# Mini camera quadcopter drone

**Who it is for**
- First-time flyers, teenagers and families who want aerial pictures indoors and in calm weather.
- We sell it under our own brand and have it made under contract.

**What it must do**
- Hover for 8 minutes on a charge.
- Hold its place indoors without help from the pilot.
- Send 1080p video over 2.4 GHz Wi-Fi.
- Tilt the camera by remote from 20° up to straight down, at 60° a second.
- Take a fresh battery in seconds, without tools. Batteries charge from USB-C.

**Size and mass**
- At most 200 x 180 x 50 mm, ready to fly.
- At most 140 g.

**Handling**
- It flies among people and bumps into furniture. A flat hand at its side or on top must not reach the turning propellers.
- Users clean round the propellers without tools.
- It takes 15 N on the power button, 20 N on the lens, 50 N on the middle of its back, and 50 N on the battery as it is pushed home.
- Children will turn the camera by hand. That must not break it.
- Dry use, 5 to 35 °C.

**Volume and cost**
- 100,000 a year.
- Factory cost of US$38 or less, for a shelf price of US$99.

**The maker**
- A contract maker of small plastic electronic goods.
- Its moulds open in one straight pull, without slides.
- Assembly is by hand, with no fitting or adjusting on the line.

The designer's answer:

## What hovering asks for

The mass budget is 105 g, but adding up the pieces gives an estimate nearer 119 g, so I size the lift for 119 g: 0.29 N a rotor in hover. I want peak thrust near twice that and design the mounts for 0.65 N.

Hover takes about 5 A at 3.7 V, or 18.5 W. Over 0.14 h that is 2.6 Wh. One 3.7 V, 850 mAh cell holds 3.15 Wh, so it lands with about a sixth left.

Handling loads are far larger than flight loads: 50 N on the back is over 40 times the weight.

## Four rings round a narrow body

Propeller size settles the plan. At equal thrust and efficiency, hover power goes with one over the diameter. A 51 mm propeller would need 18.5 x 65/51 = 23.6 W and stop after 6.6 minutes. A 76 mm one, with the same clearances, makes the drone 204 x 182 mm, which is too big. I choose 65 mm, in bores of 67 mm.

Folding arms would pack smaller, but the size limit doesn't ask for it. They add four hinges and bend the motor leads. Fixed ducts guard the blades' sides and carry the motors in one piece.

The rotors stand 100 mm apart across and 78 mm fore and aft. That leaves room for a body 31 mm wide, with the camera in the nose and the battery in the tail.

## One moulding carries everything

Hump, deck, ducts, struts and motor cups are one ABS moulding, open underneath. Upper and lower half-ducts would need another large mould and a seam through every bore; the cost aim rules that out. Hump walls are 1.0 mm and duct walls 0.9 mm, drafted for a straight pull.

Each cup hangs on three struts. Two are 1.7 mm wide. The inboard one is 4.7 mm wide, because three motor leads run in a channel under it. Feet under the cups reach the floor 1.5 mm below the belly.

An ABS belly closes the body with six screws. It carries the vents, the battery's guides and the posts that keep the camera's pivots in their slots.

## Motors and propellers

Peak is 4.3 mN·m at 21,500 rpm, or 9.7 W a rotor. Small brushed motors cost less, but their brushes wear quickly at such speeds. I buy 1503 brushless outrunners of 8,000 rpm/V. That is 1.19 mN·m per ampere, so 4 A gives 4.8 mN·m before losses. Hover at 14,400 rpm needs 4.3 x (14,400/21,500)² = 1.9 mN·m, against 2.5 rated. Each shaft runs in two ball bearings, and four M2 screws hold the base.

The nylon propellers are moulded in two hands and pressed on the shafts. Two small pips mark one hand underneath.

Four motors at 4 A and the electronics draw about 16.5 A. The 25C cell is rated for 21 A.

## Guards that clip on

One black polypropylene moulding covers both rotors of a side. Turned half round it fits the other side, so one mould serves left and right. Six hooks catch the ducts' skirts by 0.76 mm. Nylon would swell about 0.7% in room air. Over the 75 mm to the end hooks that is 0.53 mm, most of the hold.

## Tilting the camera

A stabilised gimbal would give steadier pictures, but its motors and sensors don't fit the cost. I use one axis with a small gear motor. Placed in line with the 23 mm pod, a 19 mm motor would make the nose 42 mm wide. So it lies behind the pod and drives it through a spur pair.

The 136:1 gearbox and 34:26 teeth give 178:1. At the pod, 60° a second is 10 rpm, or 1,780 rpm at the motor. The drive gives 6 mN·m rated and 15 peak. A foam washer stops the pod from shaking; its drag, 0.6 N at 4.3 mm, is 2.6 mN·m even with a friction coefficient of 1. What the camera's ribbon adds is to be tested.

A hand on the snout would strip the gearbox. A sprung acetal detent in the nylon pinion therefore slips at about 15 mN·m, which is 20 mN·m at the pod or 1.6 N at the lens face. The motor's own peak stays below that. A potentiometer on the pinion still knows the angle after a slip.

Motor, potentiometer and Wi-Fi module sit on one ABS tray. Two dowels locate it, and the play leaves the gear centres at 14.9 to 15.2 mm, so that nobody need adjust the mesh. At 14.9 mm the tooth tips have only 0.025 mm left, so the moulding tolerances have to be worked out too.

## Battery in the tail

The pack slides in from behind and latches in the belly's floor. It holds the cell, a protection board and a USB-C charger. Tub and lid are ABS, welded ultrasonically. A rib on the lid stops an upside-down pack at the door.

The pack's nose lands on two braced walls of the belly. Its plug sits in a separate ABS frame and reaches the flight board through soft leads, so neither the push nor vibration goes into the board.

The charger's thermistor reads the cell only while it charges, so nothing would see it overheat in flight. A second one therefore lies at the cell's front end, and a third contact between the power blades takes its signal to the flight controller. That makes plug and socket 10.8 mm wide, where two contacts need 9. The controller lands the drone 5 K below the cell maker's limit, and doesn't start the motors without a reading.

## Boards, sensors and leads

The flight board hangs on four silicone grommets, with its inertial sensor and barometer. A downward flow camera in the belly holds position indoors. All the flight board's sockets face down, so everything is plugged in before the belly goes on. The two 5-way sockets share one pin-out, so swapping their leads does no harm.

The Wi-Fi module makes 0.7 W. An aluminium spreader brings its surface to about 12 cm², for an estimated rise of 40 K. Its antenna is glued under the plastic roof, clear of the boards and the cell.

## Assembly and service

With the airframe on its back, button and switch board go in first, then the motors from the other side. Pod, tilt drive and Wi-Fi module are joined on the bench and lowered in together. Flight board, motor plugs, battery frame and remaining plugs follow, then the belly. Panel, propellers, guards and pack come last. Guards unclip by hand, a fork lifts a propeller, and six screws open the body.

## Check against the brief

- **Size:** met, 182 x 160 x 42 mm over guards and feet, against 200 x 180 x 50 mm.
- **Mass:** estimated 119 g, over my 105 g budget but under 140 g; to be weighed.
- **Hover:** 8.4 minutes by the power budget; to be tested.
- **Holding position, 1080p video:** sensors and camera are fitted; to be tested.
- **Tilt:** range met, 23° up to 90° down for the 20° up and straight down asked, with stops 4° beyond. Speed to be tested.
- **Camera turned by hand:** the clutch slips; its torque is to be tested. So are the stops, which take the hand's full push at each end of the range.
- **Battery and USB-C:** the charger is in the pack, and the pack changes without tools; the pull that latch and plug need is to be tested.
- **Guarding:** not met for a hand that presses, otherwise to be tested. A flat hand that rests lightly on top lies on guard and body, clear of the blades. One at the side meets the closed duct; how far a push bends that toward the blade tips, about 1 mm inside, must be calculated. Openings about 30 mm wide beside the body let a finger in, and only struts guard the underside. A press of an estimated 4 to 7 N brings the guard down on the hub. The guard needs stiffer, closer ribs, and the ducts more ribs between the struts, so that neither a pressing hand nor a finger reaches the blades. Their sizes have to be worked out, and mass, thrust and hover time checked again.
- **Cleaning:** to be tested; the guards unclip without tools, but the force that their six hooks need isn't known yet.
- **Button, 15 N:** the switch board's two screws share about 19 N, as the button lies beyond them; to be tested.
- **Lens, 20 N:** 10 N on each 3 mm pivot; to be tested.
- **Back and battery, 50 N each:** to be tested. With the load 10 mm behind the rotors' centre, each rear cup takes about 16 N.
- **Bumps:** to be tested.
- **5 to 35 °C, dry:** the Wi-Fi module would reach about 75 °C, and more as the air inside warms; to be tested against its maker's limit. A cell at 5 °C gives less charge, so hover time needs a test there too. The vents are open and nothing is sealed.
- **Volume and maker's limits:** straight pull met by every moulded part. That no fit is adjusted hangs on the gear centres' tolerances. 100,000 drones a year take 200,000 guards; whether moulds and line keep up is still to be calculated.
- **Cost:** not costed; parts, moulds and labour must be added up against US$38 before release. The single airframe, the shared guard mould and the one-axis tilt serve it.

One trade-off and one fire test remain. Thrust falls to an estimated 1.8 times the weight as the cell empties. That the drone lands before a hot cell passes its maker's limit is to be tested.

Open point, not yet in the model that follows:
- **Blades within reach:** holds up release.

design.py (build123d, millimetres) builds the pieces and their assembly, and ends with product, the parts list, where each made piece names the folder of its shop programs. Its other words: bodies: what moves as one, the first standing still; joins: how the copies of a body hold; joints: a tree, each at 0 in the pose drawn; couples: gears, screws, belts and cables; followers: pushed along until they touch; cables: drawn only; order: each copy with the way it comes from, and how far; show: about six seconds of the product at work; yearly: how many are made in a year; spec: the ratings, loads, sizes and flows of such a product; drives: what moves each axis; balances: it walks, flies, swims or balances. Part 1 of 3:

FILE: design.py
"""Palm-sized ducted camera quadcopter. The nose points to -y, the drone's left side is +x."""
import functools
from math import atan2, copysign, cos, degrees, hypot, pi, radians, sin, sqrt, tan

from build123d import *


WALL, DRAFT = 1.0, 1.0
SLOPE = tan(radians(DRAFT))
SHUT_DRAFT = 3  # at the edges of windows, where a mould's halves shut on each other
ROOT_R = 0.5  # in the inside corners between walls

# Ducts. Angles in a duct run from outboard toward its own end of the drone.
ROTOR_X, ROTOR_Y = 50, 39
BORE_R, DUCT_R, DUCT_WALL = 33.5, 39.7, 0.9
BORE_Z, SKIRT_Z, DECK_Z, LIP_R = 11, 16.3, 21, 4.2
WAIST_R = 4.5  # blend between the front and the rear duct
WAIST_X = ROTOR_X + sqrt((DUCT_R + WAIST_R) ** 2 - ROTOR_Y**2)
WAIST_ANGLE = -degrees(atan2(ROTOR_Y, WAIST_X - ROTOR_X))
STRUT_ANGLES, WIRE_ANGLE = (-20, 100), -140
STRUT_W, WIRE_STRUT_W, WIRE_WAY_W, STRUT_H = 1.7, 4.7, 2.8, 4.6
STRUT_BLEND = [(-0.7, 1), (0.3, 0.45), (1.4, 0.14), (3, 0)]  # from the cup's wall outward: distance, share of the flare
CUP_R, CUP_Z, CUP_TOP = 9.6, 2.1, 7
PAD_Z, PAD_T = 5.2, 1.0
MOUNT_R = 4.5  # motor mount 4 x M2 on a 9 mm circle
STRUT_RISE = (BORE_Z - CUP_Z) / (BORE_R - CUP_R)

# Hump: y, half width and height of the shoulder crease, crown, half width of the side, x and z of its foot.
HUMP = [
    (-49, 12.4, 41.1, 0.8, 14.9, 15.3, 19.2),
    (-39, 12.6, 41.4, 0.9, 15.0, 15.4, 19.0),
    (-29, 12.7, 41.3, 1.0, 15.1, 16.2, 19.6),
    (-19, 12.6, 40.8, 1.1, 15.3, 19.0, 20.4),
    (-9, 12.4, 40.0, 1.2, 15.5, 24.0, 20.7),
    (1, 12.1, 38.8, 1.3, 15.5, 26.0, 20.7),
    (11, 11.8, 37.2, 1.3, 15.4, 23.0, 20.7),
    (21, 11.5, 35.2, 1.4, 15.2, 18.2, 20.3),
    (31, 11.3, 32.8, 1.4, 15.1, 15.9, 19.4),
    (41, 11.0, 30.1, 1.5, 15.0, 15.4, 19.0),
    (51, 10.8, 27.5, 1.3, 14.8, 15.3, 18.8),
    (59, 10.6, 25.4, 1.1, 14.3, 14.9, 18.4),
]
SEAM_Z = 14  # the belly's flange meets the airframe
BROW_Y, TAIL_Y = -45.7, 56.3
SLOT_HALF, SLOT_Z = 10.4, 37
BAY_HALF, CHEEK_X, BROW_R = 12.2, 15.3, 1.7
CHEEK_EDGE = [(-24, 40.7, 0), (-49, 41.0, 30), (-65, 39.8, 7), (-66.3, 25, 20), (-65.4, 14.4, 5), (-56, 11, 3), (-48, 11, 0)]  # y, z, radius
CHEEK_FACE = [(-24, 34.4, 0), (-49, 35.0, 30), (-61.6, 34.8, 3), (-62.6, 25, 20), (-62.2, 16.6, 3), (-56, 14, 3), (-48, 14, 0)]
PANEL_Y, PANEL_Z, PANEL_W, PANEL_L, PANEL_R, PANEL_T, PANEL_LEAN = -27.6, 40.9, 18.8, 25, 2, 0.5, -1.6
ICONS = [(x, PANEL_Y + y) for x in (-4, 4) for y in (-7, 0, 7)]
BUTTON_Y, BUTTON_Z, BUTTON_R, BUTTON_PAD_R, BUTTON_LEAN = -4.2, 40.75, 3.1, 2.1, 6.3  # a key of its own, with a fine seam round it
BUTTON_SEAT_Z, BUTTON_PLAY, BUTTON_FLOAT = 38.6, 0.2, 0.3  # guide under the roof

# Cages: nodes as (radius, angle) in a duct.
CAGE_Z, CAGE_RING_R, RIB_W, RIB_H = 31.2, 18.4, 1.4, 1.7
RIM_IN, RIM_OUT, RIM_TOP, RIM_LOW = 38.2, 40.8, 23.2, 19.5
CAGE_FORK, CAGE_KNEE = (6.3, 20), (3.7, 207)
CAGE_OUTER_ENDS, CAGE_END, CAGE_BRIDGE_END = ((39, -25.5), (39, 58.5)), (39.6, 120.5), (37.8, -95)
CLIP_ANGLES, CLIP_W, BARB = (-45, 34.5, 114), 5.6, 0.8
BRIDGE_Z = 26
PEG_X, PEG_D, PEG_Z = 12.5, 2, 18.5  # peg from the bridge through the deck

# Rotors
BELL_R, BELL_Z, BAND_H, CAP_Z = 9, 8.7, 6.6, 16.2
SHAFT_D, HUB_R, HUB_Z, HUB_TOP = 1.5, 5.5, 16.4, 21.6
HUB_BORE, PRY_GAP = 1.47, 1  # about 45 N pulls a propeller off; a fork goes under the hub's rim
PROP_R, PROP_PITCH, BLADES, TRAILING_EDGE = 32.5, 38, 3, 0.25
# radius, chord, height, thickness
BLADE = [(4.6, 5.2, 19.3, 1.05), (9, 7.4, 19.1, 1.0), (15, 10.0, 18.8, 0.95), (21, 11.0, 18.6, 0.9), (27, 9.8, 18.5, 0.85), (30.5, 7.2, 18.5, 0.8), (PROP_R - 0.1, 3.4, 18.5, 0.7)]
AEROFOIL = [(0.025, 0.6), (0.1, 0.9), (0.38, 1), (0.72, 0.92), (0.9, 0.62), (1, 0)]  # share of the chord behind the nose, and of the thickness; a full section that fills
PIP_D, PIP_H = 1, 0.3  # two pips under each B propeller and each B motor's cup tell them from A
# x, y, hand (1 turns anticlockwise from above), where the first blade stands
ROTORS = {"front left": (1, -1, -1, 35), "front right": (-1, -1, 1, 20), "rear right": (-1, 1, -1, 70), "rear left": (1, 1, 1, 37)}

# Camera pod
TILT_Y, TILT_Z, TILT_UP, TILT_RANGE = -54, 25, 23, 113
POD_R, POD_HALF, POD_END = 10.2, 11.6, 9.7
SNOUT_L, SNOUT_R, BEZEL_R, WINDOW_R = 12.6, 8.2, 6.9, 4.0
TRUNNION_D, TRUNNION_END, COLLAR_D, COLLAR_FLAT = 3, 14.9, 4, 1.55
POD_WALL, POD_SCREW_X, BEZEL_SEAT, BEZEL_T, WINDOW_D, WINDOW_T = 1.15, 6.8, 1.1, 1.4, 9.4, 0.5
TRUNNION_PLAY, THRUST_X, WASHER_D, WASHER_T = 0.05, 12.33, 12, 3.2  # a foam washer presses the left collar on its cheek with 0.6 N
CAMERA_HALF, CLOCK_Z, RIM_NOTCH_ANGLE = 5, 3.9, 40
# The ends of the pod's right rim meet a finger of the belly just past each end of the range. Angles run from the nose over the top
STOP_ANGLES, STOP_SPARE, STOP_X = (189, 203), 4, (-12.1, -9.9)
RIM_GAP = (STOP_ANGLES[0] - TILT_UP - STOP_SPARE, STOP_ANGLES[1] - TILT_UP + TILT_RANGE + STOP_SPARE)
RIM_END = 128  # of the left rim, which the pinion passes

# Tilt drive: a 6 mm 136:1 gear motor and one spur stage, 178:1 in all
MODULE, GEAR_TEETH, PINION_TEETH, GEAR_X, GEAR_W = 0.5, 34, 26, 10.1, 1.7
DRIVE_ANGLE, DRIVE_CENTRES = -6, MODULE * (GEAR_TEETH + PINION_TEETH) / 2 + 0.05  # the play of dowels and trunnions leaves 14.9 to 15.2
DRIVE_Y, DRIVE_Z = TILT_Y + DRIVE_CENTRES * cos(radians(DRIVE_ANGLE)), TILT_Z + DRIVE_CENTRES * sin(radians(DRIVE_ANGLE))
DRIVE_D, DRIVE_L, DRIVE_FACE, POT_X, POT_T, POT_W = 6, 19, 7, 8.0, 1.6, 8
SHELF_Z, SHELF_T, SHELF_HALF, NOSE_WALL_Z = DRIVE_Z + POT_W / 2, 1.15, 9.75, 31.4
INSERT_X, DOWEL_D, DOWEL_PLAY = 11.7, 1.5, 0.15
INSERT_SCREWS, INSERT_DOWELS = ([(x, y) for x in (-INSERT_X, INSERT_X)] for y in (-29.3, -23.4))
# Slip clutch: three spring arms on the motor's shaft ratchet in the pinion at 0.015 N m either way, which is 0.02 N m at the pod or 1.6 N across the snout
DRIVE_SHAFT_D, DRIVE_SHAFT_FLAT, POT_BORE, POT_FLAT = 2, 0.7, 4, 1.65
CLUTCH_X, CLUTCH_W, CLUTCH_R, CLUTCH_ARMS, ARM_T, ARM_ANGLE = 11, 1.8, 4.1, 3, 0.8, 72
# Flanks toward an arm's root and toward its tip. A push from the tip's side spreads the arm, so the notch is shallow there
NOTCHES, NOTCH_DEPTH, NOTCH_FLANKS, TOOTH_FLANKS = 12, 0.25, (45, 20), (45, 30)

# Boards and their fixings
SCREW_D, SCREW_L, PILOT_D, CLEAR_D, BOSS_D = 1.4, 5, 1.1, 1.6, 3.2
FLIGHT_Z, FLIGHT_T, GROMMET_T, GROMMET_D = 19.4, 0.8, 0.6, 3.4
GROMMET_RIM = GROMMET_D / 2 + 0.6
SHOULDER_D, SHOULDER_L, SHOULDER_THREAD = 2.4, FLIGHT_T + 2 * GROMMET_T, 4
FLIGHT_ENDS, FLIGHT_WAIST = {1: 30, -1: 32}, 17.7
FLIGHT_EDGE = [(x * u, y * v, r) for x, y in ((1, 1), (-1, 1), (-1, -1), (1, -1))
               for u, v, r in [(FLIGHT_WAIST, 12.6, 1), (15, 15.5, 1), (15, 20.5, 1), (13.3, 22.5, 1), (13.3, FLIGHT_ENDS[y], 1.5)][:: x * y]]
FLIGHT_SCREWS = [(x, y) for x in (-11.4, 11.4) for y in (-18, 18)]
MOTOR_SOCKET_Y, MOTOR_PITCH, MOTOR_SOCKET_L, MOTOR_SOCKET_W, MOTOR_SOCKET_H, MOTOR_PLUG_W = 8, 1.7, 5, 7.6, 1.8, 5.8  # Hirose DF65, pressed in from below
BAROMETER, SUPPLY_Y, SUPPLY_LEAD_D = (0, 14), -28.6, 1.6
# socket: ways, x, y; all face down, ahead of the pack. Those of one size have one pin-out, so that a swapped lead does no harm.
SOCKETS = {"switch": (5, -8.3, -28.7), "video": (4, -8.3, -23.3), "tilt": (6, 8.3, -28.7), "flow": (5, 8.3, -23.3)}
SOCKET_H, SOCKET_W, PLUG_OUT = 4.25, 2.9, 1.8  # JST SH, top entry
SWITCH_BOARD_Z, THIN_BOARD = 34.8, 0.8
SWITCH_EDGE = [(x * u, v, 1) for x in (1, -1) for u, v in [(8.5, -38), (8.5, -34), (6.5, -32), (6.5, -16), (9, -13.5), (9, -8.5), (5.5, -5), (5.5, 2)][::x]]
SWITCH_SCREWS = [(x, -11) for x in (-6, 6)]
SWITCH_Y, SWITCH_H, SWITCH_TRAVEL, SWITCH_SOCKET_Y = BUTTON_Y, 1.5, 0.2, -1.5
VIDEO_Y, VIDEO_W, VIDEO_L, VIDEO_H, VIDEO_HEADER_H, TAPE_T = -26.5, 17, 25, 2.4, 2.8, 0.5
RIBBON_GRIP = 2.8  # depth of the ribbon in its socket
SPREADER_Y, SPREADER_W, SPREADER_L, SPREADER_T = -18.5, 16, 25, 0.3
ANTENNA_X, ANTENNA_D, ANTENNA_RUN = 5, 0.8, [(8, 37), (23, 34), (38, 30.3)]  # y and z of the video antenna's bare quarter wave under the roof
FLOW_Y, FLOW_Z, FLOW_W = -35, 6.2, 10

# Belly and battery pack
BELLY_HALF, BELLY_Z, BELLY_FRONT, BELLY_REAR, BELLY_WALL, WING_X, WING_Y, TAIL_FLOOR_HALF = 15.2, 1.5, -43, 54.3, 0.9, 27, 24, 10.5
BELLY_SCREWS = [(x * u, v) for x in (-1, 1) for u, v in ((17, -54.3), (22, 0), (17, 54.3))]
PACK_HALF, PACK_Z, PACK_TOP, PACK_FRONT, PACK_REAR, PACK_WALL, LID_Z = 14.1, 2.6, 16, -15, 59, 1, 15
PACK_TAPER_Y, PACK_TAIL_HALF, PACK_FLOOR, WELD_RIDGE = 50, 10.4, PACK_Z + PACK_WALL, 0.3
BAY_TOP, KEY_X, KEY_W, KEY_H = PACK_TOP + 0.15, 5.5, 1.1, 1.3  # the rib on the lid stops a pack that is upside down at the door
RAIL_X, RAIL_END, TAIL_RAIL_X, FRAME_T, BRACE_ANGLE = 12, 34, 9, 0.95, 36
FRAME_DOWELS = [(x, y) for x in (-17.4, 17.4) for y in (-20, 20)]
CELL_W, CELL_L, CELL_T, CELL_X, CELL_Y, CELL_PLAY = 23, 40, 9.3, -1.1, 20.9, 0.5  # it lies flat on the floor, with 2 mm over it to swell into
CELL_ENDS, LEAD_WAY_X = (CELL_Y - CELL_L / 2 - CELL_PLAY, CELL_Y + CELL_L / 2 + CELL_PLAY), 11.6
PACK_BOARD_Z, PACK_BOARD_HALF, PACK_BOARD_ENDS = 10.7, 12.9, (PACK_FRONT + 1.15, CELL_ENDS[0] - 1)
PACK_BOARD_EDGE = [(x * PACK_BOARD_HALF, PACK_BOARD_ENDS[k], 1.5 - k) for x, k in ((1, 1), (-1, 1), (-1, 0), (1, 0))]
CONTACT_X, CONTACT_Z, CONTACT_HALF, PLUG_Y, SOCKET_Y = 3.2, 13.4, 5.4, PACK_FRONT - 3.2, PACK_FRONT + 4.5
BLADE_W, SENSE_W, BLADE_T, BLADE_L, PLUG_L, PLUG_H, PLUG_EAR, PLUG_FLOAT = 2.6, 1.0, 0.6, 4.5, 6, 4, 1.2, 0.1
CELL_PADS = [(x, PACK_BOARD_ENDS[1] - 2.2) for x in (-9.2, -4.4)]
CHARGER_Z, CHARGER_ENDS, USB_HALF, USB_H = 9.5, (46.5, PACK_REAR - 1.15), 4.6, 3.3  # USB-C receptacle
CHARGER_EDGE = [(x * u, v, 0.5) for x in (1, -1) for u, v in [(PACK_BOARD_HALF - 0.05, CHARGER_ENDS[0]), (PACK_BOARD_HALF - 0.05, PACK_TAPER_Y - 0.4), (PACK_TAIL_HALF - 1.2, CHARGER_ENDS[1] - 0.9), (PACK_TAIL_HALF - 2.4, CHARGER_ENDS[1])][::x]]
CHARGE_XS, CHARGE_YS = (10.5, 11.8), (-5, 48)  # holes for the charger's plus and minus leads, in both boards
SENSOR_XS, SENSOR_Y, SENSOR_T, CHARGE_LAMP = (-8, -6.7), 38.2, 0.5, (-7, 56.8)  # the charger's thermistor lies on the cell
FLIGHT_SENSOR_XS, FLIGHT_SENSOR_Y = (3.4, 4.7), 3.6  # and so does the flight controller's, at the other end
# foam: width, length, thickness, and the window's width and length
PADS, PAD_R = {"cell": (13, 28, 3), "video": (VIDEO_W, 24, TAPE_T, 11, 18), "barometer ring": (10, 10, 1.5, 4, 4), "barometer": (10, 10, 2)}, 1
# The latch lets go at 4.5 N on its pad, after 1.35 mm, and meets the lid's posts after LATCH_TRAVEL.
LATCH_ROOT, LATCH_Y, LATCH_END, LATCH_W, LATCH_BARB, LATCH_TRAVEL = CELL_ENDS[1] + 1.1, 52, 56.8, 15, 1.0, 1.7
LATCH_STOPS, STOP_HOLE = [(x, 54.6) for x in (-7, 7)], 2.6


def polar(r, angle):
    return r * cos(radians(angle)), r * sin(radians(angle))


def outline(corners):
    """A face through (u, v) or (u, v, radius) corners."""
    with BuildSketch() as s:
        with BuildLine():
            Polyline(*[c[:2] for c in corners], close=True)
        make_face()
        for u, v, r in (c for c in corners if len(c) > 2 and c[2]):
            fillet(s.vertices().sort_by_distance((u, v, 0))[0], r)
    face = s.sketch.face()
    return face if face.normal_at().Z > 0 else -face


def rounded(w, l, r):
    return [(x * w / 2, y * l / 2, r) for x, y in ((1, 1), (-1, 1), (-1, -1), (1, -1))]


def turned(corners, axis=Axis.Z, arc=360, start=0):
    """The solid of revolution of (radius, height) corners."""
    plane = Plane.XZ if axis == Axis.Z else Plane.XY
    return Solid.revolve((plane * outline(corners)).rotate(axis, start), arc, axis)


def across(corners, x0, x1):
    """(y, z) corners drawn out from x0 to x1."""
    return Solid.extrude(Plane.YZ.offset(x0) * outline(corners), (x1 - x0, 0, 0))


def along(corners, y0, y1):
    """(x, z) corners drawn out from y0 to y1."""
    return Solid.extrude(Plane.XZ.offset(-y0) * outline(corners), (0, y1 - y0, 0))


def block(x0, x1, y0, y1, z0, z1, draft=0):
    """A box of these sizes at z0, which narrows toward z1 by the draft."""
    d = abs(z1 - z0) * tan(radians(draft))
    (x0, x1), (y0, y1) = sorted((x0, x1)), sorted((y0, y1))
    if not draft:
        return Solid.make_box(x1 - x0, y1 - y0, abs(z1 - z0), Plane((x0, y0, min(z0, z1))))
    ring = lambda e, z: Wire.make_polygon([(x0 + e, y0 + e, z), (x1 - e, y0 + e, z), (x1 - e, y1 - e, z), (x0 + e, y1 - e, z)])
    return Solid.make_loft([ring(0, z0), ring(d, z1)], ruled=True)


def post(x, y, z0, z1, d, draft=0):
    """A round post or hole, d across at z0, which narrows toward z1 by the draft."""
    plane, h = Plane((x, y, z0), z_dir=(0, 0, 1 if z1 > z0 else -1)), abs(z1 - z0)
    return Solid.make_cone(d / 2, d / 2 - h * tan(radians(draft)), h, plane) if draft else Solid.make_cylinder(d / 2, h, plane)


def cove(u, v, du, dv):
    """The corners of a fillet's section, in an inside corner at (u, v) that opens toward the signs du and dv."""
    near, far, deep = -0.02, ROOT_R + 0.05, -0.3
    return [(u + du * a, v + dv * b, r) for a, b, r in ((near, near, ROOT_R), (far, near, 0), (far, deep, 0), (deep, deep, 0), (deep, far, 0), (near, far, 0))]


def both_sides(shape):
    return [shape, shape.mirror(Plane.YZ)]


def both_ends(shape):
    return [shape, shape.mirror(Plane.XZ)]


def in_ducts(shape):
    """A shape drawn about the rear left rotor's axis, in all four ducts."""
    return [s for half in both_ends(shape.translate((ROTOR_X, ROTOR_Y, 0))) for s in both_sides(half)]


def hump_section(y, crease, high, crown, side, foot_x, foot_z, wall):
    """Crowned roof, creased shoulder, bulging side and the hollow blend into the deck."""
    crease, high, side, foot_x, foot_z = crease - 0.65 * wall, high - wall, side - wall, foot_x - wall, foot_z - 0.9 * wall
    waist, low = foot_z + 0.5 * (high - foot_z), SKIRT_Z + 0.3 - 6 * wall
    lean = 0.05 * (waist - foot_z)
    curves = [
        [(crease - 0.7, high + 0.1), (crease, high), (crease + 0.25, high - 0.55)],
        [(crease + 0.25, high - 0.55), (side - lean, waist + 0.45 * (high - waist)), (side, waist)],
        [(side, waist), (side + min(lean, 0.6 * (foot_x - side)), foot_z + 1), (foot_x, foot_z)],
        [(foot_x, foot_z), (foot_x + 0.02 * (foot_z - low), low)],
    ]
    edge = lambda points: Edge.make_bezier(*[Vector(x, y, z) for x, z in points])
    roof = edge([(0.7 - crease, high + 0.1), (0, high + 2 * crown), (crease - 0.7, high + 0.1)])
    floor = edge([curves[-1][-1], (-curves[-1][-1][0], low)])
    return Wire([roof, *map(edge, curves), floor, *(edge([(-x, z) for x, z in c[::-1]]) for c in curves[::-1])])


@functools.cache
def hump(wall=0.0):
    """The fuselage from the brow to the tail; with a wall, the room inside it."""
    body = Solid.make_loft([hump_section(*row, wall) for row in HUMP])
    def plan(z):
        brow, tail = BROW_Y + (wall - SLOPE * (z - SLOT_Z) if wall else -BROW_R - 0.2), TAIL_Y - wall - 0.1 * (z - DECK_Z)
        return Pos(0, 0, z) * outline([(-30, brow), (30, brow), (30, tail - 16), (14.4 - 0.4 * wall, tail - 1.4, 4 - wall), (0, tail, 60), (0.4 * wall - 14.4, tail - 1.4, 4 - wall), (-30, tail - 16)])
    return (body & Solid.make_loft([plan(z).outer_wire() for z in (8, 44)], ruled=True)).solid()


def deck_plan(inset):
    """The four ducts and the deck between them, seen from above."""
    r, tip = DUCT_R - inset, polar(DUCT_R - inset, WAIST_ANGLE)
    joint, inner = (ROTOR_X + tip[0], ROTOR_Y + tip[1]), (ROTOR_X + polar(r, 170)[0], ROTOR_Y + polar(r, 170)[1])
    with BuildSketch() as s:
        with BuildLine():
            ThreePointArc((joint[0], -joint[1]), (WAIST_X - WAIST_R - inset, 0), joint)
            for end in (1, -1):
                ThreePointArc((joint[0], end * joint[1]), (ROTOR_X, end * (ROTOR_Y + r)), (inner[0], end * inner[1]))
            mirror(about=Plane.YZ)
            for end in (1, -1):
                Line((inner[0], end * inner[1]), (-inner[0], end * inner[1]))
        make_face()
    return s.sketch.face()


def deck(wall, low):
    """The plate that the ducts are cut from, with its drafted skirt and round shoulder; with a wall, its hollow."""
    with BuildPart() as p:
        loft([Pos(0, 0, z) * deck_plan(wall + SLOPE * (z - DECK_Z + 1)) for z in (low, DECK_Z - wall)], ruled=True)
        fillet([e for e in p.edges().group_by(Axis.Z)[-1] if abs(e.center().X) > 1], 1.2 - wall)
    return p.part


def bell_mouth(wall):
    """The air way of a duct; with a wall, the air way and the wall round it."""
    r, top = BORE_R + wall, DECK_Z - wall + 0.05
    return turned([(0, BORE_Z - 3), (r - 3 * SLOPE, BORE_Z - 3), (r + SLOPE * (top - BORE_Z), top - 0.25, LIP_R - wall), (BORE_R + 4.6, top), (BORE_R + 4.6, top + 2), (0, top + 2)])


def cheek():
    """The left cheek: a flat face inside a broad chamfer that runs out into the hump."""
    edge = Plane.YZ.offset(BAY_HALF + 0.5) * outline([*CHEEK_EDGE, (CHEEK_EDGE[0][0], 17)])
    face = Plane.YZ.offset(CHEEK_X) * outline([*CHEEK_FACE, (CHEEK_FACE[0][0], 18)])
    with BuildPart() as p:
        loft([edge, face], ruled=True)
        extrude(edge, amount=1.5, dir=(-1, 0, 0))
        add(along([(0, 5), (CHEEK_X - 0.3, 5), (CHEEK_X - 0.05, TILT_Z), (CHEEK_X - 0.35, 45), (0, 45)], -70, -20), mode=Mode.INTERSECT)
        add(Solid.extrude(outline([(0, -70), (16, -70), (16, -30), (10, -14), (0, -14)]), (0, -13, 45)), mode=Mode.INTERSECT)
    return p.part


def strut(width, depth, low=0.0, start=CUP_R - 0.7, end=BORE_R + 0.55, flare=0.0):
    """A strut along +x, from the cup up to the bore, with drafted flanks and a round back; its flare blends it into the cup."""
    def section(r, half):
        z, top = CUP_Z + STRUT_RISE * (r - CUP_R) + low, half - SLOPE * depth
        back = min(0.8 * (width / 2 - SLOPE * depth), 0.2 * width + 0.3)
        return (Plane.YZ.offset(r) * outline([(-half, z), (half, z), (top, z + depth, back), (-top, z + depth, back)])).outer_wire()
    rows = [(CUP_R + out, width / 2 + flare * share) for out, share in STRUT_BLEND] if flare else [(start, width / 2)]
    return Solid.make_loft([section(*row) for row in (*rows, (end, width / 2))], ruled=True)


@functools.cache
def motor_mount():
    """Cup, three struts and feet of one duct."""
    with BuildPart() as p:
        add(turned([(CUP_R - DUCT_WALL, CUP_Z - 0.7), (CUP_R - 0.35, CUP_Z - 0.7), (CUP_R + 0.1, CUP_Z + 0.3, 0.8), (CUP_R, CUP_TOP), (CUP_R - DUCT_WALL, CUP_TOP), (CUP_R - DUCT_WALL - 0.05, PAD_Z, ROOT_R), (2, PAD_Z), (2, PAD_Z - PAD_T), (CUP_R - DUCT_WALL - 0.05, PAD_Z - PAD_T, ROOT_R)]))
        add([strut(STRUT_W, STRUT_H, flare=1.6).rotate(Axis.Z, a) for a in STRUT_ANGLES])
        add(strut(WIRE_STRUT_W, STRUT_H, flare=0.9).rotate(Axis.Z, WIRE_ANGLE))
        add([post(*polar(8.1, WIRE_ANGLE + a), PAD_Z - 0.5, 0, 2, 2) for a in (90, 180, 270)])  # feet
        add([post(*polar(MOUNT_R, WIRE_ANGLE + a), 0, PAD_Z + 1, 2.3) for a in (45, 135, 225, 315)], mode=Mode.SUBTRACT)
    return p.part


@functools.cache
def skin():
    """Ducts, deck, hump and cheeks as one solid."""
    with BuildPart() as p:
        add(deck(0, SKIRT_Z))
        extrude(Pos(0, 0, BORE_Z) * deck_plan(DUCT_WALL + 0.3), amount=SKIRT_Z - BORE_Z + 1, dir=(0, 0, 1))
        add(in_ducts(bell_mouth(0)), mode=Mode.SUBTRACT)
        add(hump())
        add(both_sides(cheek()))
        add(both_sides(across([(TILT_Y - 3.4, 17), (TILT_Y + 3.4, 17), (TILT_Y + 3, TILT_Z + 4, 2.4), (TILT_Y - 3, TILT_Z + 4, 2.4)], 14, 17) & along([(13, 16), (16.3, 16), (16.1, TILT_Z + 3.3, 1.5), (13, TILT_Z + 6)], -60, -48)))  # bumps over the trunnion slots
    return p.part


def panel_place():
    return Location((0, PANEL_Y, PANEL_Z), (PANEL_LEAN, 0, 0))


def bay(half, rear, top, r=0):
    """An opening in the nose that widens downward; half and rear hold at its top, and r blends its rear corners."""
    plan = lambda grow, z: Pos(0, 0, z) * outline([(-half - grow, -72), (half + grow, -72), (half + grow, rear + grow, r), (-half - grow, rear + grow, r)])
    return Solid.make_loft([plan(0.55 * SLOPE * top, 0).outer_wire(), plan(0, top).outer_wire()], ruled=True)


def trunnion_slot(play, low):
    """The way of a trunnion up the left cheek."""
    r = TRUNNION_D / 2 + play
    wide = r + 0.55 * SLOPE * (TILT_Z - low)
    with BuildPart() as p:
        with BuildSketch(Plane.YZ.offset(11)):
            with BuildLine():
                Polyline((TILT_Y - r, TILT_Z), (TILT_Y - wide, low), (TILT_Y + wide, low), (TILT_Y + r, TILT_Z))
                ThreePointArc((TILT_Y + r, TILT_Z), (TILT_Y, TILT_Z + r), (TILT_Y - r, TILT_Z))
            make_face()
        extrude(amount=6)
        add(along([(10, 5), (TRUNNION_END + play + 0.4, 5), (TRUNNION_END + play + 0.15, 30), (10, 30)], -60, -48), mode=Mode.INTERSECT)
    return p.part


def boss(x, y, low, high=45):
    """A screw boss that hangs from the roof."""
    return post(x, y, low, high, BOSS_D, -0.6 * DRAFT)


def pilot(x, y, z, depth):
    """A blind hole for a thread-forming screw that comes from below, with its lead-in."""
    return turned([(0, z - 0.1), (SCREW_D / 2 + 0.15, z - 0.1), (PILOT_D / 2, z + 0.3), (PILOT_D / 2, z + depth), (0, z + depth)]).translate((x, y, 0))


def dowel(x, y, z):
    """A moulded pin that hangs from a shoulder at z, with its lead-in."""
    return turned([(0, z + 0.2), (DOWEL_D / 2, z + 0.2), (DOWEL_D / 2, z - 1.2), (DOWEL_D / 2 - 0.3, z - 1.7), (0, z - 1.7)]).translate((x, y, 0))


def hump_room():
    """The room inside the hump, rounded behind the brow."""
    with BuildPart() as p:
        add(hump(WALL))
        fillet([e for e in p.edges() if e.center().Y < BROW_Y + 2 * WALL and e.center().Z > DECK_Z], ROOT_R)
    return p.part


@functools.cache
def airframe_room():
    """The hollow under hump, deck and ducts, round the bosses and ribs that stand in it."""
    rib = lambda x0, x1, y0, y1, z: block(x0, x1, y0, y1, z, 45, -0.55 * DRAFT)
    board_top, switch_top = FLIGHT_Z + FLIGHT_T + GROMMET_T, SWITCH_BOARD_Z + THIN_BOARD
    with BuildPart() as p:
        add(deck(DUCT_WALL, BORE_Z - 1))
        add(in_ducts(bell_mouth(DUCT_WALL)), mode=Mode.SUBTRACT)
        add(both_sides(rib(WING_X, WING_X + 0.9, -15, 15, SEAM_Z)), mode=Mode.SUBTRACT)  # walls that close the wings
        fillet([e for e in p.edges() if WING_X - 0.2 < abs(e.center().X) < WING_X + 1.1 and abs(e.center().Y) < 15 and e.center().Z > SEAM_Z + 0.2], ROOT_R)
        add([rib(-15.1, 15.1, 48.5, 62, SEAM_Z), block(-15.1, 15.1, -70, -47.5, BORE_Z - 2, 45, -0.55 * DRAFT)], mode=Mode.SUBTRACT)  # tail and cheeks stay whole
        add(hump_room())
        add(both_sides(rib(TAIL_RAIL_X - 0.4, TAIL_RAIL_X + 0.4, 42, 60, BAY_TOP)), mode=Mode.SUBTRACT)  # rails over the battery pack's tail
        fillet([e for e in p.edges() if abs(e.center().X) < TAIL_RAIL_X - 0.2 and e.center().Y > 45 and e.center().Z > DECK_Z - 1], ROOT_R)
        for x, y in BELLY_SCREWS:
            add(rib(x * 14.8 / 17, x * 19.6 / 17, y - 1.5, y + 1.5, SEAM_Z) if y else boss(x, y, SEAM_Z), mode=Mode.SUBTRACT)
        for spots, z in ((FLIGHT_SCREWS, board_top), (INSERT_SCREWS, SHELF_Z + SHELF_T)):
            add([boss(x, y, z) for x, y in spots], mode=Mode.SUBTRACT)
        add([rib(x * 1.1, x * 1.6, y - 0.4, y + 0.4, SHELF_Z + SHELF_T + 1) for x, y in INSERT_SCREWS], mode=Mode.SUBTRACT)
        for x, y in FLIGHT_SCREWS:  # a cross of ribs, flush with the boss, is the seat of the grommet's upper flange
            add(rib(x - copysign(GROMMET_RIM, x), x * 1.6, y - 0.4, y + 0.4, board_top), mode=Mode.SUBTRACT)
            add(rib(x - 0.4, x + 0.4, y - GROMMET_RIM, y + GROMMET_RIM, board_top), mode=Mode.SUBTRACT)
        add([boss(x, y, switch_top) for x, y in SWITCH_SCREWS], mode=Mode.SUBTRACT)
        add(post(0, BUTTON_Y, BUTTON_SEAT_Z, 45, 2 * (BUTTON_R + WALL), -DRAFT), mode=Mode.SUBTRACT)  # collar that guides the power button
        add(both_sides(rib(7, 7.9, -37.5, -34.5, switch_top)), mode=Mode.SUBTRACT)  # rests for the switch board's nose
        add([rib(x * 0.88, x * 1.5, y - 0.9, y + 0.9, SHELF_Z + SHELF_T) for x, y in INSERT_DOWELS], mode=Mode.SUBTRACT)  # shoulders for the nose insert
        add([post(x, y, BAY_TOP + FRAME_T, 30, 2.7, -DRAFT) for x, y in FRAME_DOWELS], mode=Mode.SUBTRACT)  # and for the bay frame
        add(panel_place() * block(-PANEL_W / 2 - 0.8, PANEL_W / 2 + 0.8, -PANEL_L / 2 - 0.8, PANEL_L / 2 + 0.8, -WALL, 2, -25), mode=Mode.SUBTRACT)  # floor of the panel's recess
    return p.part


def roof_place():
    """The roof at the power button."""
    return Location((0, BUTTON_Y, BUTTON_Z), (-BUTTON_LEAN, 0, 0))


def button_guide(play, z0, z1, draft):
    """The power button's outline: a circle, less the gap of its symbol, which keys it."""
    gap = block(-1.5 - play, 1.5 + play, BUTTON_Y - 5, BUTTON_Y - BUTTON_PAD_R - BUTTON_PLAY + play, z0, z1, -draft)
    return post(0, BUTTON_Y, z0, z1, 2 * (BUTTON_R - play), draft) - gap


def make_power_button():
    """It stands on the switch; its flange lies under the roof's collar."""
    flange, foot = BUTTON_SEAT_Z - BUTTON_FLOAT, SWITCH_BOARD_Z + THIN_BOARD + SWITCH_H
    with BuildPart() as p:
        add(button_guide(BUTTON_PLAY, flange, BUTTON_Z + 1, 0.55 * DRAFT))
        add(roof_place() * block(-5, 5, -5, 5, -0.4, 3), mode=Mode.SUBTRACT)
        add(post(0, BUTTON_Y, flange + 1, BUTTON_Z + 1, 2 * BUTTON_PAD_R - 0.1, DRAFT))
        add(roof_place() * block(-5, 5, -5, 5, 0, 3), mode=Mode.SUBTRACT)
        add(roof_place() * block(-0.2, 0.2, -3, 0.6, -0.3, 0.2, -15), mode=Mode.SUBTRACT)  # the symbol's bar
        add(post(0, BUTTON_Y, flange - WALL, flange, 2 * BUTTON_R + 1.8, DRAFT))
        add(post(0, BUTTON_Y, flange - WALL, foot, 3, 10))
    return p.part


@functools.cache
def make_airframe():
    """Hump, cheeks, deck, four ducts, struts and motor cups in one moulding, open underneath."""
    wire_way = strut(WIRE_WAY_W, STRUT_H + 0.1, -1, CUP_R - 1.3, BORE_R + 1.4)
    window = Pos(25, 0, 0) * Solid.extrude(outline(rounded(8.4, 1.6, 0.7)), (0, 0, 17))
    way = MOTOR_PLUG_W / 2 + 0.3  # the motor's plug goes through the cup's floor
    lead_hole = Solid.extrude(Pos(0, 0, 3) * outline([(5.4, -way), (7.7, -way), (8.45, -1.3), (8.45, 1.3), (7.7, way), (5.4, way)]), (0, 0, PAD_Z - 2))
    with BuildPart() as p:
        add(skin())
        add(airframe_room(), mode=Mode.SUBTRACT)
        add(in_ducts(motor_mount()))
        for cutter in (wire_way, window, lead_hole):
            add(in_ducts(cutter.rotate(Axis.Z, WIRE_ANGLE)), mode=Mode.SUBTRACT)
        add(in_ducts(block(-1.5, 1.5, DUCT_R - 2, DUCT_R + 1, SKIRT_Z - 1, SKIRT_Z + 0.7, 20)), mode=Mode.SUBTRACT)  # notch in each skirt
        # The camera's bay, the slot over it, and the trunnions' ways.
        for opening in (bay(BAY_HALF, BROW_Y, 43, BROW_R), bay(BAY_HALF - 0.1, -42, 32), bay(SLOT_HALF, -42.5, SLOT_Z)):
            add(opening, mode=Mode.SUBTRACT)
        add(both_sides(trunnion_slot(TRUNNION_PLAY, 8)), mode=Mode.SUBTRACT)
        add(block(-15.6, 15.6, TILT_Y - 1.7, -46, 5, SEAM_Z), mode=Mode.SUBTRACT)
        add(block(-PACK_HALF - 0.4, PACK_HALF + 0.4, 45, 65, 10, BAY_TOP, DRAFT), mode=Mode.SUBTRACT)  # the pack's door
        add(both_sides(block(TAIL_RAIL_X - 0.38, TAIL_RAIL_X + 0.38, 43, TAIL_Y - 0.2, BAY_TOP, SKIRT_Z + 0.6)))
        add(block(KEY_X - KEY_W / 2 - 0.5, KEY_X + KEY_W / 2 + 0.5, 52, 60, PACK_TOP, PACK_TOP + KEY_H + 0.3, 5), mode=Mode.SUBTRACT)  # way of the pack's key
        add([dowel(x, y, z) for spots, z in ((INSERT_DOWELS, SHELF_Z + SHELF_T), (FRAME_DOWELS, BAY_TOP + FRAME_T)) for x, y in spots])
        add(both_sides(post(ROTOR_X + PEG_X, 0, DECK_Z - 2, DECK_Z + 1, PEG_D + 0.15)), mode=Mode.SUBTRACT)
        add([rotor_place(name) * post(0, y, PAD_Z - PAD_T + 0.1, PAD_Z - PAD_T - PIP_H, PIP_D, 10) for name, (_, _, hand, _) in ROTORS.items() if hand > 0 for y in (-6, 6)])
        # Bevelled recess for the icon panel, with a hole over each lamp.
        add(panel_place() * Solid.make_loft([panel_outline(0.15).outer_wire(), Pos(0, 0, 2) * panel_outline(1.3).outer_wire()], ruled=True), mode=Mode.SUBTRACT)
        add([post(x, y, PANEL_Z - 2, PANEL_Z + 2, 4) for x, y in ICONS], mode=Mode.SUBTRACT)
        add(button_guide(0, BUTTON_SEAT_Z - 0.1, BUTTON_Z + 2, 0.55 * DRAFT), mode=Mode.SUBTRACT)
        for spots, z, depth in ((BELLY_SCREWS, SEAM_Z, 4.8), (FLIGHT_SCREWS, FLIGHT_Z + FLIGHT_T + GROMMET_T, 6), (INSERT_SCREWS, SHELF_Z + SHELF_T, 5.5), (SWITCH_SCREWS, SWITCH_BOARD_Z + THIN_BOARD, 4.8)):
            add([pilot(x, y, z, depth) for x, y in spots], mode=Mode.SUBTRACT)
    return p.part


def panel_outline(play=0.0):
    return outline(rounded(PANEL_W + 2 * play, PANEL_L + 2 * play, PANEL_R + play))


def make_icon_panel():
    """Smoked film; the lamps shine through it. Its printed icons are left off"""
    with BuildPart() as p:
        extrude(panel_outline(), amount=PANEL_T)
    return p.part


def dome(down, depth):
    """The shell that the ribs of a cage are cut from, its top lowered by down."""
    def curve(d):
        return [(CAGE_RING_R + 1, CAGE_Z - d), (30 - 0.2 * d, CAGE_Z - d), (36.5 - 0.7 * d, CAGE_Z - 1.2 - 0.9 * d), (RIM_IN + 1.6 - d, RIM_TOP - 0.9 - 0.3 * d)]
    top, under = curve(down), curve(down + depth) if depth else [(0, 10), (RIM_IN + 1.6 - down, 10)]
    with BuildPart() as p:
        with BuildSketch(Plane.XZ):
            with BuildLine():
                Bezier(*top)
                Bezier(*under)
                Line(top[-1], under[-1])
                Polyline(top[0], (0, top[0][1]), (0, under[0][1]), *[under[0]][: bool(depth)])
            make_face()
        revolve(axis=Axis.Z)
    return p.part


def rim_section(mirrored_at=0):
    corners = [(RIM_IN, DECK_Z), (DUCT_R - 0.6, DECK_Z), (DUCT_R + 0.15, DECK_Z - 0.7), (DUCT_R + 0.2, RIM_LOW), (RIM_OUT, RIM_LOW), (RIM_OUT - 0.05, DECK_Z + 0.3, 1), (RIM_IN + 0.9, RIM_TOP, 0.6), (RIM_IN + 0.05, RIM_TOP)]
    return [(mirrored_at - c[0], *c[1:]) for c in corners] if mirrored_at else corners


def clip_wedge():
    """A hook and the gap above it have the same leaning flanks."""
    low = SKIRT_Z - 2
    half = CLIP_W / 2 - (RIM_LOW - low) * tan(radians(SHUT_DRAFT))
    return block(RIM_IN - 0.7, RIM_OUT + 1, -half, half, low, RIM_TOP + 3, -SHUT_DRAFT)


def clip_window(angle):
    """The gap in the rim above a hook."""
    gap = along([(RIM_IN - 2, SKIRT_Z - 0.2), (DUCT_R + 0.12, SKIRT_Z - 0.2), (DUCT_R + 0.23, RIM_TOP + 3), (RIM_IN - 2, RIM_TOP + 3)], -CLIP_W, CLIP_W)
    return (gap & clip_wedge()).rotate(Axis.Z, angle)


def bridge(down=0.0, depth=RIB_H + 0.1):
    """The arch that joins the two cages of a side over the deck, about the point midway between their rotors."""
    start, knee = polar(RIM_IN + 0.3, WAIST_ANGLE - 3), polar(*CAGE_BRIDGE_END)[0] - RIB_W / 2 - 0.3
    tip = (start[0], ROTOR_Y + start[1])
    with BuildPart() as p:
        with BuildSketch(Plane.XY.offset(10)):
            with BuildLine():
                for end in (1, -1):
                    ThreePointArc((tip[0], end * tip[1]), (6, end * 2.3), (knee, end * 2.1))
                Line((knee, 2.1), (knee, -2.1))
                ThreePointArc(tip, (WAIST_X - ROTOR_X - WAIST_R - 0.3, 0), (tip[0], -tip[1]))
            make_face()
        extrude(amount=20)
        top = [(20, RIM_TOP - 0.2 - down), (16, RIM_TOP - 0.1 - down, 8), (5, BRIDGE_Z - down, 25), (-6, BRIDGE_Z + 0.2 - down)]
        add(along([*top, *((x, z - depth, *r) for x, z, *r in top[::-1])], -10, 10), mode=Mode.INTERSECT)
    return p.part


def make_cage():
    """Two cages and their bridge; the same piece serves either side."""
    fork, knee = polar(*CAGE_FORK), polar(*CAGE_KNEE)
    spokes = [(fork, knee), *((fork, polar(*e)) for e in CAGE_OUTER_ENDS), (knee, polar(*CAGE_END)), (knee, polar(*CAGE_BRIDGE_END))]
    sector = outline([fork, *(polar(*e) for e in CAGE_OUTER_ENDS)])
    with BuildPart() as half:
        with BuildSketch(Plane.XY.offset(DECK_Z + 0.3)) as web:
            Circle(CAGE_RING_R + RIB_W / 2)
            Circle(CAGE_RING_R - RIB_W / 2, mode=Mode.SUBTRACT)
            add(outline([knee, polar(*CAGE_END), (-45, 30), (-45, -38), polar(*CAGE_BRIDGE_END)]), mode=Mode.SUBTRACT)
            for a, b in spokes:
                with Locations(Location(((a[0] + b[0]) / 2, (a[1] + b[1]) / 2), degrees(atan2(b[1] - a[1], b[0] - a[0])))):
                    SlotCenterToCenter(hypot(b[0] - a[0], b[1] - a[1]), RIB_W)
            fillet([v for v in web.vertices() if abs(hypot(v.X, v.Y) - CAGE_RING_R) < RIB_W], 0.8)
        extrude(amount=12)
        add(dome(0, RIB_H), mode=Mode.INTERSECT)
        add(block(-10, 5, -45, -30, DECK_Z, BRIDGE_Z - RIB_H), mode=Mode.SUBTRACT)
        with BuildSketch(Plane.XY.offset(CAGE_Z - 0.1)):  # the filled sector and its grooves, alike in all four ducts
            Circle(CAGE_RING_R)
            add(sector, mode=Mode.INTERSECT)
        extrude(amount=-1)
        with BuildSketch(Plane.XY.offset(CAGE_Z - 0.35)):
            for r in (16, 13.5, 11):
                Circle(r + 0.3)
                Circle(r - 0.3, mode=Mode.SUBTRACT)
            add(offset(sector, -RIB_W, mode=Mode.PRIVATE), mode=Mode.INTERSECT)
        extrude(amount=1, mode=Mode.SUBTRACT)
        add(turned(rim_section(), arc=CAGE_END[1] + 1.5 - WAIST_ANGLE, start=WAIST_ANGLE))
        for angle in CLIP_ANGLES:
            hook = along([(DUCT_R + 0.1 - BARB, RIM_LOW + 0.7), (RIM_OUT - 0.3, RIM_LOW + 0.7), (RIM_OUT + 0.03, RIM_LOW + 0.2), (RIM_OUT - 0.05, SKIRT_Z - 1.5, 0.6), (DUCT_R + 0.15, SKIRT_Z - 1.5), (DUCT_R + 0.1 - BARB, SKIRT_Z - 0.55)], -CLIP_W, CLIP_W)
            add((hook & clip_wedge()).rotate(Axis.Z, angle))
            add(clip_window(angle), mode=Mode.SUBTRACT)
    with BuildPart() as p:
        add(both_ends(half.part.translate((0, ROTOR_Y, 0))))
        add(turned(rim_section(DUCT_R + WAIST_R), arc=-2 * WAIST_ANGLE, start=180 + WAIST_ANGLE).translate((WAIST_X - ROTOR_X, 0, 0)))
        add(bridge())
        add(turned([(0, RIM_TOP), (PEG_D / 2 + 0.03, RIM_TOP), (PEG_D / 2 - 0.03, PEG_Z + 0.6), (PEG_D / 2 - 0.4, PEG_Z), (0, PEG_Z)]).translate((PEG_X, 0, 0)))
    return p.part


def camber(r, chord, z, share):
    """A point on the middle line of an anticlockwise blade, that share of the chord behind its nose."""
    pitch = atan2(PROP_PITCH, 2 * pi * max(r, 9))
    ahead, arch = (0.5 - share) * chord, 0.16 * chord * share * (1 - share)
    return Vector(r, ahead * cos(pitch) - arch * sin(pitch), z + ahead * sin(pitch) + arch * cos(pitch))


def aerofoil(r, chord, z, thickness):
    """A round nose, and a tail that thins to the trailing edge."""
    steep = chord / (camber(r, chord, z, 0).Y - camber(r, chord, z, 1).Y)
    top, under = ([camber(r, chord, z, share) + Vector(0, 0, side * steep * (full * thickness + TRAILING_EDGE * share * (1 - full)) / 2) for share, full in AEROFOIL] for side in (1, -1))
    runs = [sqrt(share) for share, _ in AEROFOIL]
    skin = Edge.make_spline([*top[::-1], camber(r, chord, z, 0), *under], parameters=[*(-u for u in runs[::-1]), 0, *runs])
    return Wire([skin, Edge.make_line(under[-1], top[-1])])


def propeller(hand):
    blade, rim, bore = Solid.make_loft([aerofoil(*row) for row in BLADE]), CAP_Z + PRY_GAP, HUB_BORE / 2
    with BuildPart() as p:
        add(turned([(0, HUB_Z), (2.5, HUB_Z), (2.5, rim), (HUB_R + 0.1, rim), (HUB_R, HUB_TOP, 0.4), (0, HUB_TOP)]))
        add([blade.rotate(Axis.Z, 360 * k / BLADES) for k in range(BLADES)])
        add(turned([(1.75, HUB_Z - 1), (HUB_R - WALL, HUB_Z - 1), (HUB_R - WALL - 0.1, HUB_TOP - WALL), (1.85, HUB_TOP - WALL)]), mode=Mode.SUBTRACT)  # cored hub
        add(turned([(0, HUB_Z), (SHAFT_D / 2 + 0.25, HUB_Z), (bore, HUB_Z + 0.4), (bore, HUB_TOP - 1), (0.9, HUB_TOP - 1), (0.9, HUB_TOP), (0, HUB_TOP)]), mode=Mode.SUBTRACT)  # pressed on a knurled 1.5 mm shaft, down to the bell's boss
        if hand < 0:
            mirror(about=Plane.XZ, mode=Mode.REPLACE)
        else:
            add([post(0, y, HUB_TOP - WALL + 0.1, HUB_TOP - WALL - PIP_H, PIP_D, 10) for y in (-3.1, 3.1)])
    return p.part


def make_propeller_a():
    return propeller(-1)


def make_propeller_b():
    return propeller(1)

def barrel(wall, half):
    """The pod's drum about X, its ends drafted both ways from the seam."""
    r = POD_R - wall
    with BuildPart() as p:
        Cylinder(r, 2 * half + 2, rotation=(0, 90, 0))
        with BuildSketch():
            Polygon((half, 0), (half - 12 * SLOPE, 12), (12 * SLOPE - half, 12), (-half, 0), (12 * SLOPE - half, -12), (half - 12 * SLOPE, -12), align=None)
        extrude(amount=12, both=True, mode=Mode.INTERSECT)
    return p.part


def snout(wall):
    """The cone that carries the lens, about -y."""
    face = (wall + BEZEL_SEAT if wall else 0) - SNOUT_L
    return turned([(0, -3), (SNOUT_R + 1.1 - wall, -3), (SNOUT_R - wall, face, 0.6), (0, face)], Axis.Y).rotate(Axis.Y, 90)


@functools.cache
def pod_skin():
    with BuildPart() as p:
        add(barrel(0, POD_HALF))
        add(snout(0))
        fillet([e for e in p.edges() if e.geom_type == GeomType.BSPLINE], 1.6)
    return p.part


def pod_sector(first, last, x0, x1, inner=0.0):
    """A wedge of the pod between two angles, which run from the lens over the top."""
    return turned([(x0, inner), (x1, inner), (x1, POD_R + 1), (x0, POD_R + 1)], Axis.X, last - first, 180 - last)


def pod_hole(x, y0, y1, d, draft=0):
    """A post or hole along the lens's axis."""
    return post(x, 0, y0, y1, d, draft).rotate(Axis.X, -90)


def pod_room():
    with BuildPart() as p:
        add(barrel(POD_WALL, POD_END - POD_WALL))
        add(snout(POD_WALL))
        add(both_sides(block(CAMERA_HALF + 0.15, POD_END + 1, -1.5, 1.5, 0, -12, -DRAFT).rotate(Axis.X, -90)), mode=Mode.SUBTRACT)  # screw bosses
        for z in (-CLOCK_Z, CLOCK_Z):  # four ribs clock the sensor board within 0.3 degrees
            add(both_sides(block(CAMERA_HALF + 0.03, POD_END + 1, z - POD_WALL / 2, z + POD_WALL / 2, 0, -12, -0.55 * DRAFT).rotate(Axis.X, -90)), mode=Mode.SUBTRACT)
    return p.part


def pod_recesses():
    """The sunk ends of the drum; the tilt gear lies in the left one."""
    lean = 0.55 * SLOPE * 12
    with BuildPart() as p:
        Cylinder(POD_R - POD_WALL, 26, rotation=(0, 90, 0))
        with BuildSketch():
            Polygon((POD_END - lean, 12), (lean - POD_END, 12), (-POD_END - lean, -12), (POD_END + lean, -12), align=None)
        extrude(amount=12, both=True, mode=Mode.SUBTRACT)
    return p.part


def rim_gaps():
    """Where the pinion and the stop's finger pass the front half's rims."""
    return [pod_sector(-100, -52, POD_END - 0.15, 13).rotate(Axis.Z, 0.6 * DRAFT), pod_sector(260, RIM_GAP[1], -13, 0.15 - POD_END).rotate(Axis.Z, -0.6 * DRAFT)]


def make_pod_front():
    with BuildPart() as p:
        add(pod_skin())
        add(pod_room(), mode=Mode.SUBTRACT)
        add(pod_recesses(), mode=Mode.SUBTRACT)
        add(block(-15, 15, 0, 15, -15, 15), mode=Mode.SUBTRACT)
        add(rim_gaps(), mode=Mode.SUBTRACT)
        add(both_sides(pilot(POD_SCREW_X, 0, 0, 8).rotate(Axis.X, 90)), mode=Mode.SUBTRACT)
        add(both_sides(post(0, 0, POD_END - POD_WALL - 0.1, 12, COLLAR_D + 1.3).rotate(Axis.Y, 90)), mode=Mode.SUBTRACT)
        add(pod_hole(0, -SNOUT_L - 1, BEZEL_SEAT - SNOUT_L, 2 * BEZEL_R + 0.2), mode=Mode.SUBTRACT)
        add(block(-SNOUT_R - 1, SNOUT_R + 1, -SNOUT_L - 1, 0.7 - SNOUT_L, -0.55, 0.55).rotate(Axis.Y, -RIM_NOTCH_ANGLE), mode=Mode.SUBTRACT)  # two notches in the rim round the bezel
        add(pod_hole(0, -SNOUT_L, -9, 7.2), mode=Mode.SUBTRACT)  # M7 lens barrel
    return p.part


def ribbon_slot():
    return [block(-3.3, 3.3, 2, 12, -8.9, 8.4), block(-3.3, 3.3, 4, 12, -11, 11)]


def make_pod_back():
    """It carries both trunnions, the screws' wells and the slot that the ribbon sweeps."""
    stub = lambda x0, x1, d: post(0, 0, x0, x1, d).rotate(Axis.Y, 90)
    with BuildPart() as p:
        add(barrel(0, POD_HALF))
        add(barrel(POD_WALL, POD_END - POD_WALL), mode=Mode.SUBTRACT)
        add(pod_recesses(), mode=Mode.SUBTRACT)
        add([pod_sector(first, 280, *xs, POD_R - POD_WALL - 0.05) for first, xs in ((RIM_END, (POD_END - 0.15, 13)), (RIM_GAP[0], (-13, 0.15 - POD_END)))], mode=Mode.SUBTRACT)
        add([pod_hole(side * POD_SCREW_X, 0, 11, 5, -DRAFT) & barrel(0.3, POD_END - 0.3) for side in (1, -1)])
        add(block(-15, 15, -15, 0, -15, 15), mode=Mode.SUBTRACT)
        add(ribbon_slot(), mode=Mode.SUBTRACT)
        for z in (-CLOCK_Z - 1.22, CLOCK_Z + 1.22):  # four lugs lie against the front half's ribs and ends
            lug = block(7.3, POD_END - POD_WALL - 0.06, z - 0.6, z + 0.6, -1.3, 9, -0.55 * DRAFT) + block(8, POD_END - 0.5, z - 0.55, z + 0.55, 0, 9, -0.55 * DRAFT)
            add(both_sides(lug.rotate(Axis.X, -90) & barrel(0.3, POD_END)))
        add(both_sides(stub(POD_END - POD_WALL + 0.05, POD_END, COLLAR_D + 1.1)))
        for turn, end in ((0, THRUST_X), (180, BAY_HALF - 0.1)):
            add(turned([(POD_END - 0.2, 0), (POD_END - 0.2, COLLAR_D / 2), (end - 0.2, COLLAR_D / 2), (end, COLLAR_D / 2 - 0.1), (end, TRUNNION_D / 2),
                        (TRUNNION_END - 0.3, TRUNNION_D / 2), (TRUNNION_END, TRUNNION_D / 2 - 0.3), (TRUNNION_END, 0)], Axis.X).rotate(Axis.Z, turn))
        add(block(POD_END + 0.02, 13, COLLAR_FLAT, 3, -3, 3), mode=Mode.SUBTRACT)  # the flat that keys the gear
        for side in (1, -1):
            add([pod_hole(side * POD_SCREW_X, 1, 12, 3.1, -DRAFT), pod_hole(side * POD_SCREW_X, -1, 2, CLEAR_D)], mode=Mode.SUBTRACT)
    return p.part


def make_pod_washer():
    """Drawn free: the right cheek squeezes it by a fifth. Its drag, 0.0025 N m, keeps the pod from shaking in its play"""
    with BuildPart() as p:
        with BuildSketch():
            Circle(WASHER_D / 2)
            Circle(COLLAR_D / 2, mode=Mode.SUBTRACT)
        extrude(amount=WASHER_T)
    return p.part


def make_lens_bezel():
    """It is glued in with its gate, at +x, in the lower notch of the pod's rim."""
    with BuildPart() as p:
        with BuildSketch(Plane.XZ):
            add(outline([(WINDOW_R + 0.8, 0), (BEZEL_R, 0), (BEZEL_R, BEZEL_T, 0.25), (BEZEL_R - 1, BEZEL_T), (BEZEL_R - 1.1, BEZEL_T - 0.15), (WINDOW_R + 0.7, BEZEL_T - 0.15), (WINDOW_R, BEZEL_T - 0.4), (WINDOW_R, WINDOW_T), (WINDOW_R + 0.8, WINDOW_T)]))
        revolve(axis=Axis.Z)
    return p.part


def make_lens_window():
    with BuildPart() as p:
        with BuildSketch():
            Circle(WINDOW_D / 2)
        extrude(amount=WINDOW_T)
    return p.part


# From here on: gears, nose insert, belly, pack, boards and the insides of the bought units


def d_shape(d, flat, x0, x1):
    """A round along X with a flat toward +y."""
    return post(0, 0, x0, x1, d).rotate(Axis.Y, 90) - block(x0 - 1, x1 + 1, flat, d, -d, d)


def lead_in(x, d, deep=0.3):
    """The chamfer at the -x mouth of a bore along X."""
    return turned([(x - 0.1, 0), (x - 0.1, d / 2 + deep + 0.1), (x + d / 2 + deep - 0.2, 0.2), (x + d / 2 + deep - 0.2, 0)], Axis.X)


def gear_outline(teeth):
    """Involute teeth of 20 degrees, thinned for backlash; one points along the first axis."""
    pitch = MODULE * teeth / 2
    base, root, tip = pitch * cos(radians(20)), pitch - 1.25 * MODULE, pitch + MODULE
    involute = lambda r: degrees(sqrt(max((r / base) ** 2 - 1, 0)) - atan2(sqrt(max(r * r - base * base, 0)), base))
    half = lambda r: degrees((pi * MODULE / 2 - 0.06) / (2 * pitch)) + involute(pitch) - involute(r)
    with BuildSketch() as s:
        with BuildLine():
            for k in range(teeth):
                a = 360 * k / teeth
                for side in (-1, 1):
                    ThreePointArc(*[polar(r, a + side * half(r)) for r in (root, pitch, tip)])
                Line(polar(tip, a - half(tip)), polar(tip, a + half(tip)))
                Line(polar(root, a + half(root)), polar(root, a + 360 / teeth - half(root)))
        make_face()
    return s.sketch


def make_tilt_gear():
    with BuildPart() as p:
        extrude(Plane.YZ.offset(GEAR_X) * gear_outline(GEAR_TEETH), amount=GEAR_W, dir=(1, 0, 0))
        add(turned([(GEAR_X + WALL, 3.6), (GEAR_X + WALL, 6.8), (GEAR_X + GEAR_W, 6.9), (GEAR_X + GEAR_W, 3.5)], Axis.X), mode=Mode.SUBTRACT)  # a web between hub and rim
        add(post(0, 0, POD_END + 0.02, GEAR_X, COLLAR_D + 2.4).rotate(Axis.Y, 90))  # the hub stands out toward the pod only, which leaves room for the gate's vestige
        add([d_shape(COLLAR_D - 0.1, COLLAR_FLAT - 0.05, 9, 13), lead_in(POD_END, COLLAR_D - 0.1)], mode=Mode.SUBTRACT)  # the flat drives it, the pod's end keeps it square and the cheek captive
    return p.part


def notch(tip, angle, flanks):
    """A V on a short foot that points outward, as a face."""
    high, foot = NOTCH_DEPTH + 0.3, tip - 0.9
    behind, ahead = (high / tan(radians(flank)) for flank in flanks)
    return outline([(tip, 0), (tip - high, ahead), (foot, ahead), (foot, -behind), (tip - high, -behind)]).rotate(Axis.Z, angle)


def make_tilt_pinion():
    """It runs free on the motor's shaft, and the clutch drives its notched cup. Its flatted hub turns the potentiometer, which so keeps the pod's angle after a slip."""
    web, end = CLUTCH_X - 0.05, CLUTCH_X + CLUTCH_W
    with BuildPart() as p:
        extrude(Plane.YZ.offset(GEAR_X) * gear_outline(PINION_TEETH), amount=GEAR_W, dir=(1, 0, 0))
        add(post(0, 0, web, end, 2 * CLUTCH_R + 2).rotate(Axis.Y, 90))
        add(d_shape(POT_BORE, POT_FLAT, DRIVE_FACE + 0.1, GEAR_X + 0.5))
        with BuildSketch(Plane.YZ.offset(web)):
            Circle(CLUTCH_R)
            add([notch(CLUTCH_R + NOTCH_DEPTH, 360 * k / NOTCHES, NOTCH_FLANKS) for k in range(NOTCHES)])
        extrude(amount=CLUTCH_W + 1, mode=Mode.SUBTRACT)
        add([post(0, 0, 0, end, DRIVE_SHAFT_D + 0.08).rotate(Axis.Y, 90), lead_in(DRIVE_FACE + 0.1, DRIVE_SHAFT_D, 0.2)], mode=Mode.SUBTRACT)
    return p.part


def make_clutch_spring():
    """Three curved arms, each with a tooth that a notch of the pinion lifts by NOTCH_DEPTH."""
    outer = CLUTCH_R - 0.25
    with BuildPart() as p:
        with BuildSketch(Plane.YZ.offset(CLUTCH_X)):
            for k in range(CLUTCH_ARMS):
                add(outline([(0, 0), *(polar(6, a) for a in (-ARM_ANGLE - 5, -ARM_ANGLE / 2, 16))]).rotate(Axis.Z, 360 * k / CLUTCH_ARMS))
            Circle(outer, mode=Mode.INTERSECT)
            Circle(outer - ARM_T, mode=Mode.SUBTRACT)
            with PolarLocations(outer - 1.15, CLUTCH_ARMS, -ARM_ANGLE - 3):
                Rectangle(2.2, 0.9)
            Circle(DRIVE_SHAFT_D / 2 + 0.85)
            add([notch(CLUTCH_R + NOTCH_DEPTH + 0.03, 360 * k / CLUTCH_ARMS, TOOTH_FLANKS) for k in range(CLUTCH_ARMS)])
        extrude(amount=CLUTCH_W)
        add([d_shape(DRIVE_SHAFT_D - 0.08, DRIVE_SHAFT_FLAT - 0.04, 7, 14), lead_in(CLUTCH_X, DRIVE_SHAFT_D - 0.08, 0.15)], mode=Mode.SUBTRACT)  # pressed on a 2 mm D shaft, to the end of its flat
    return p.part
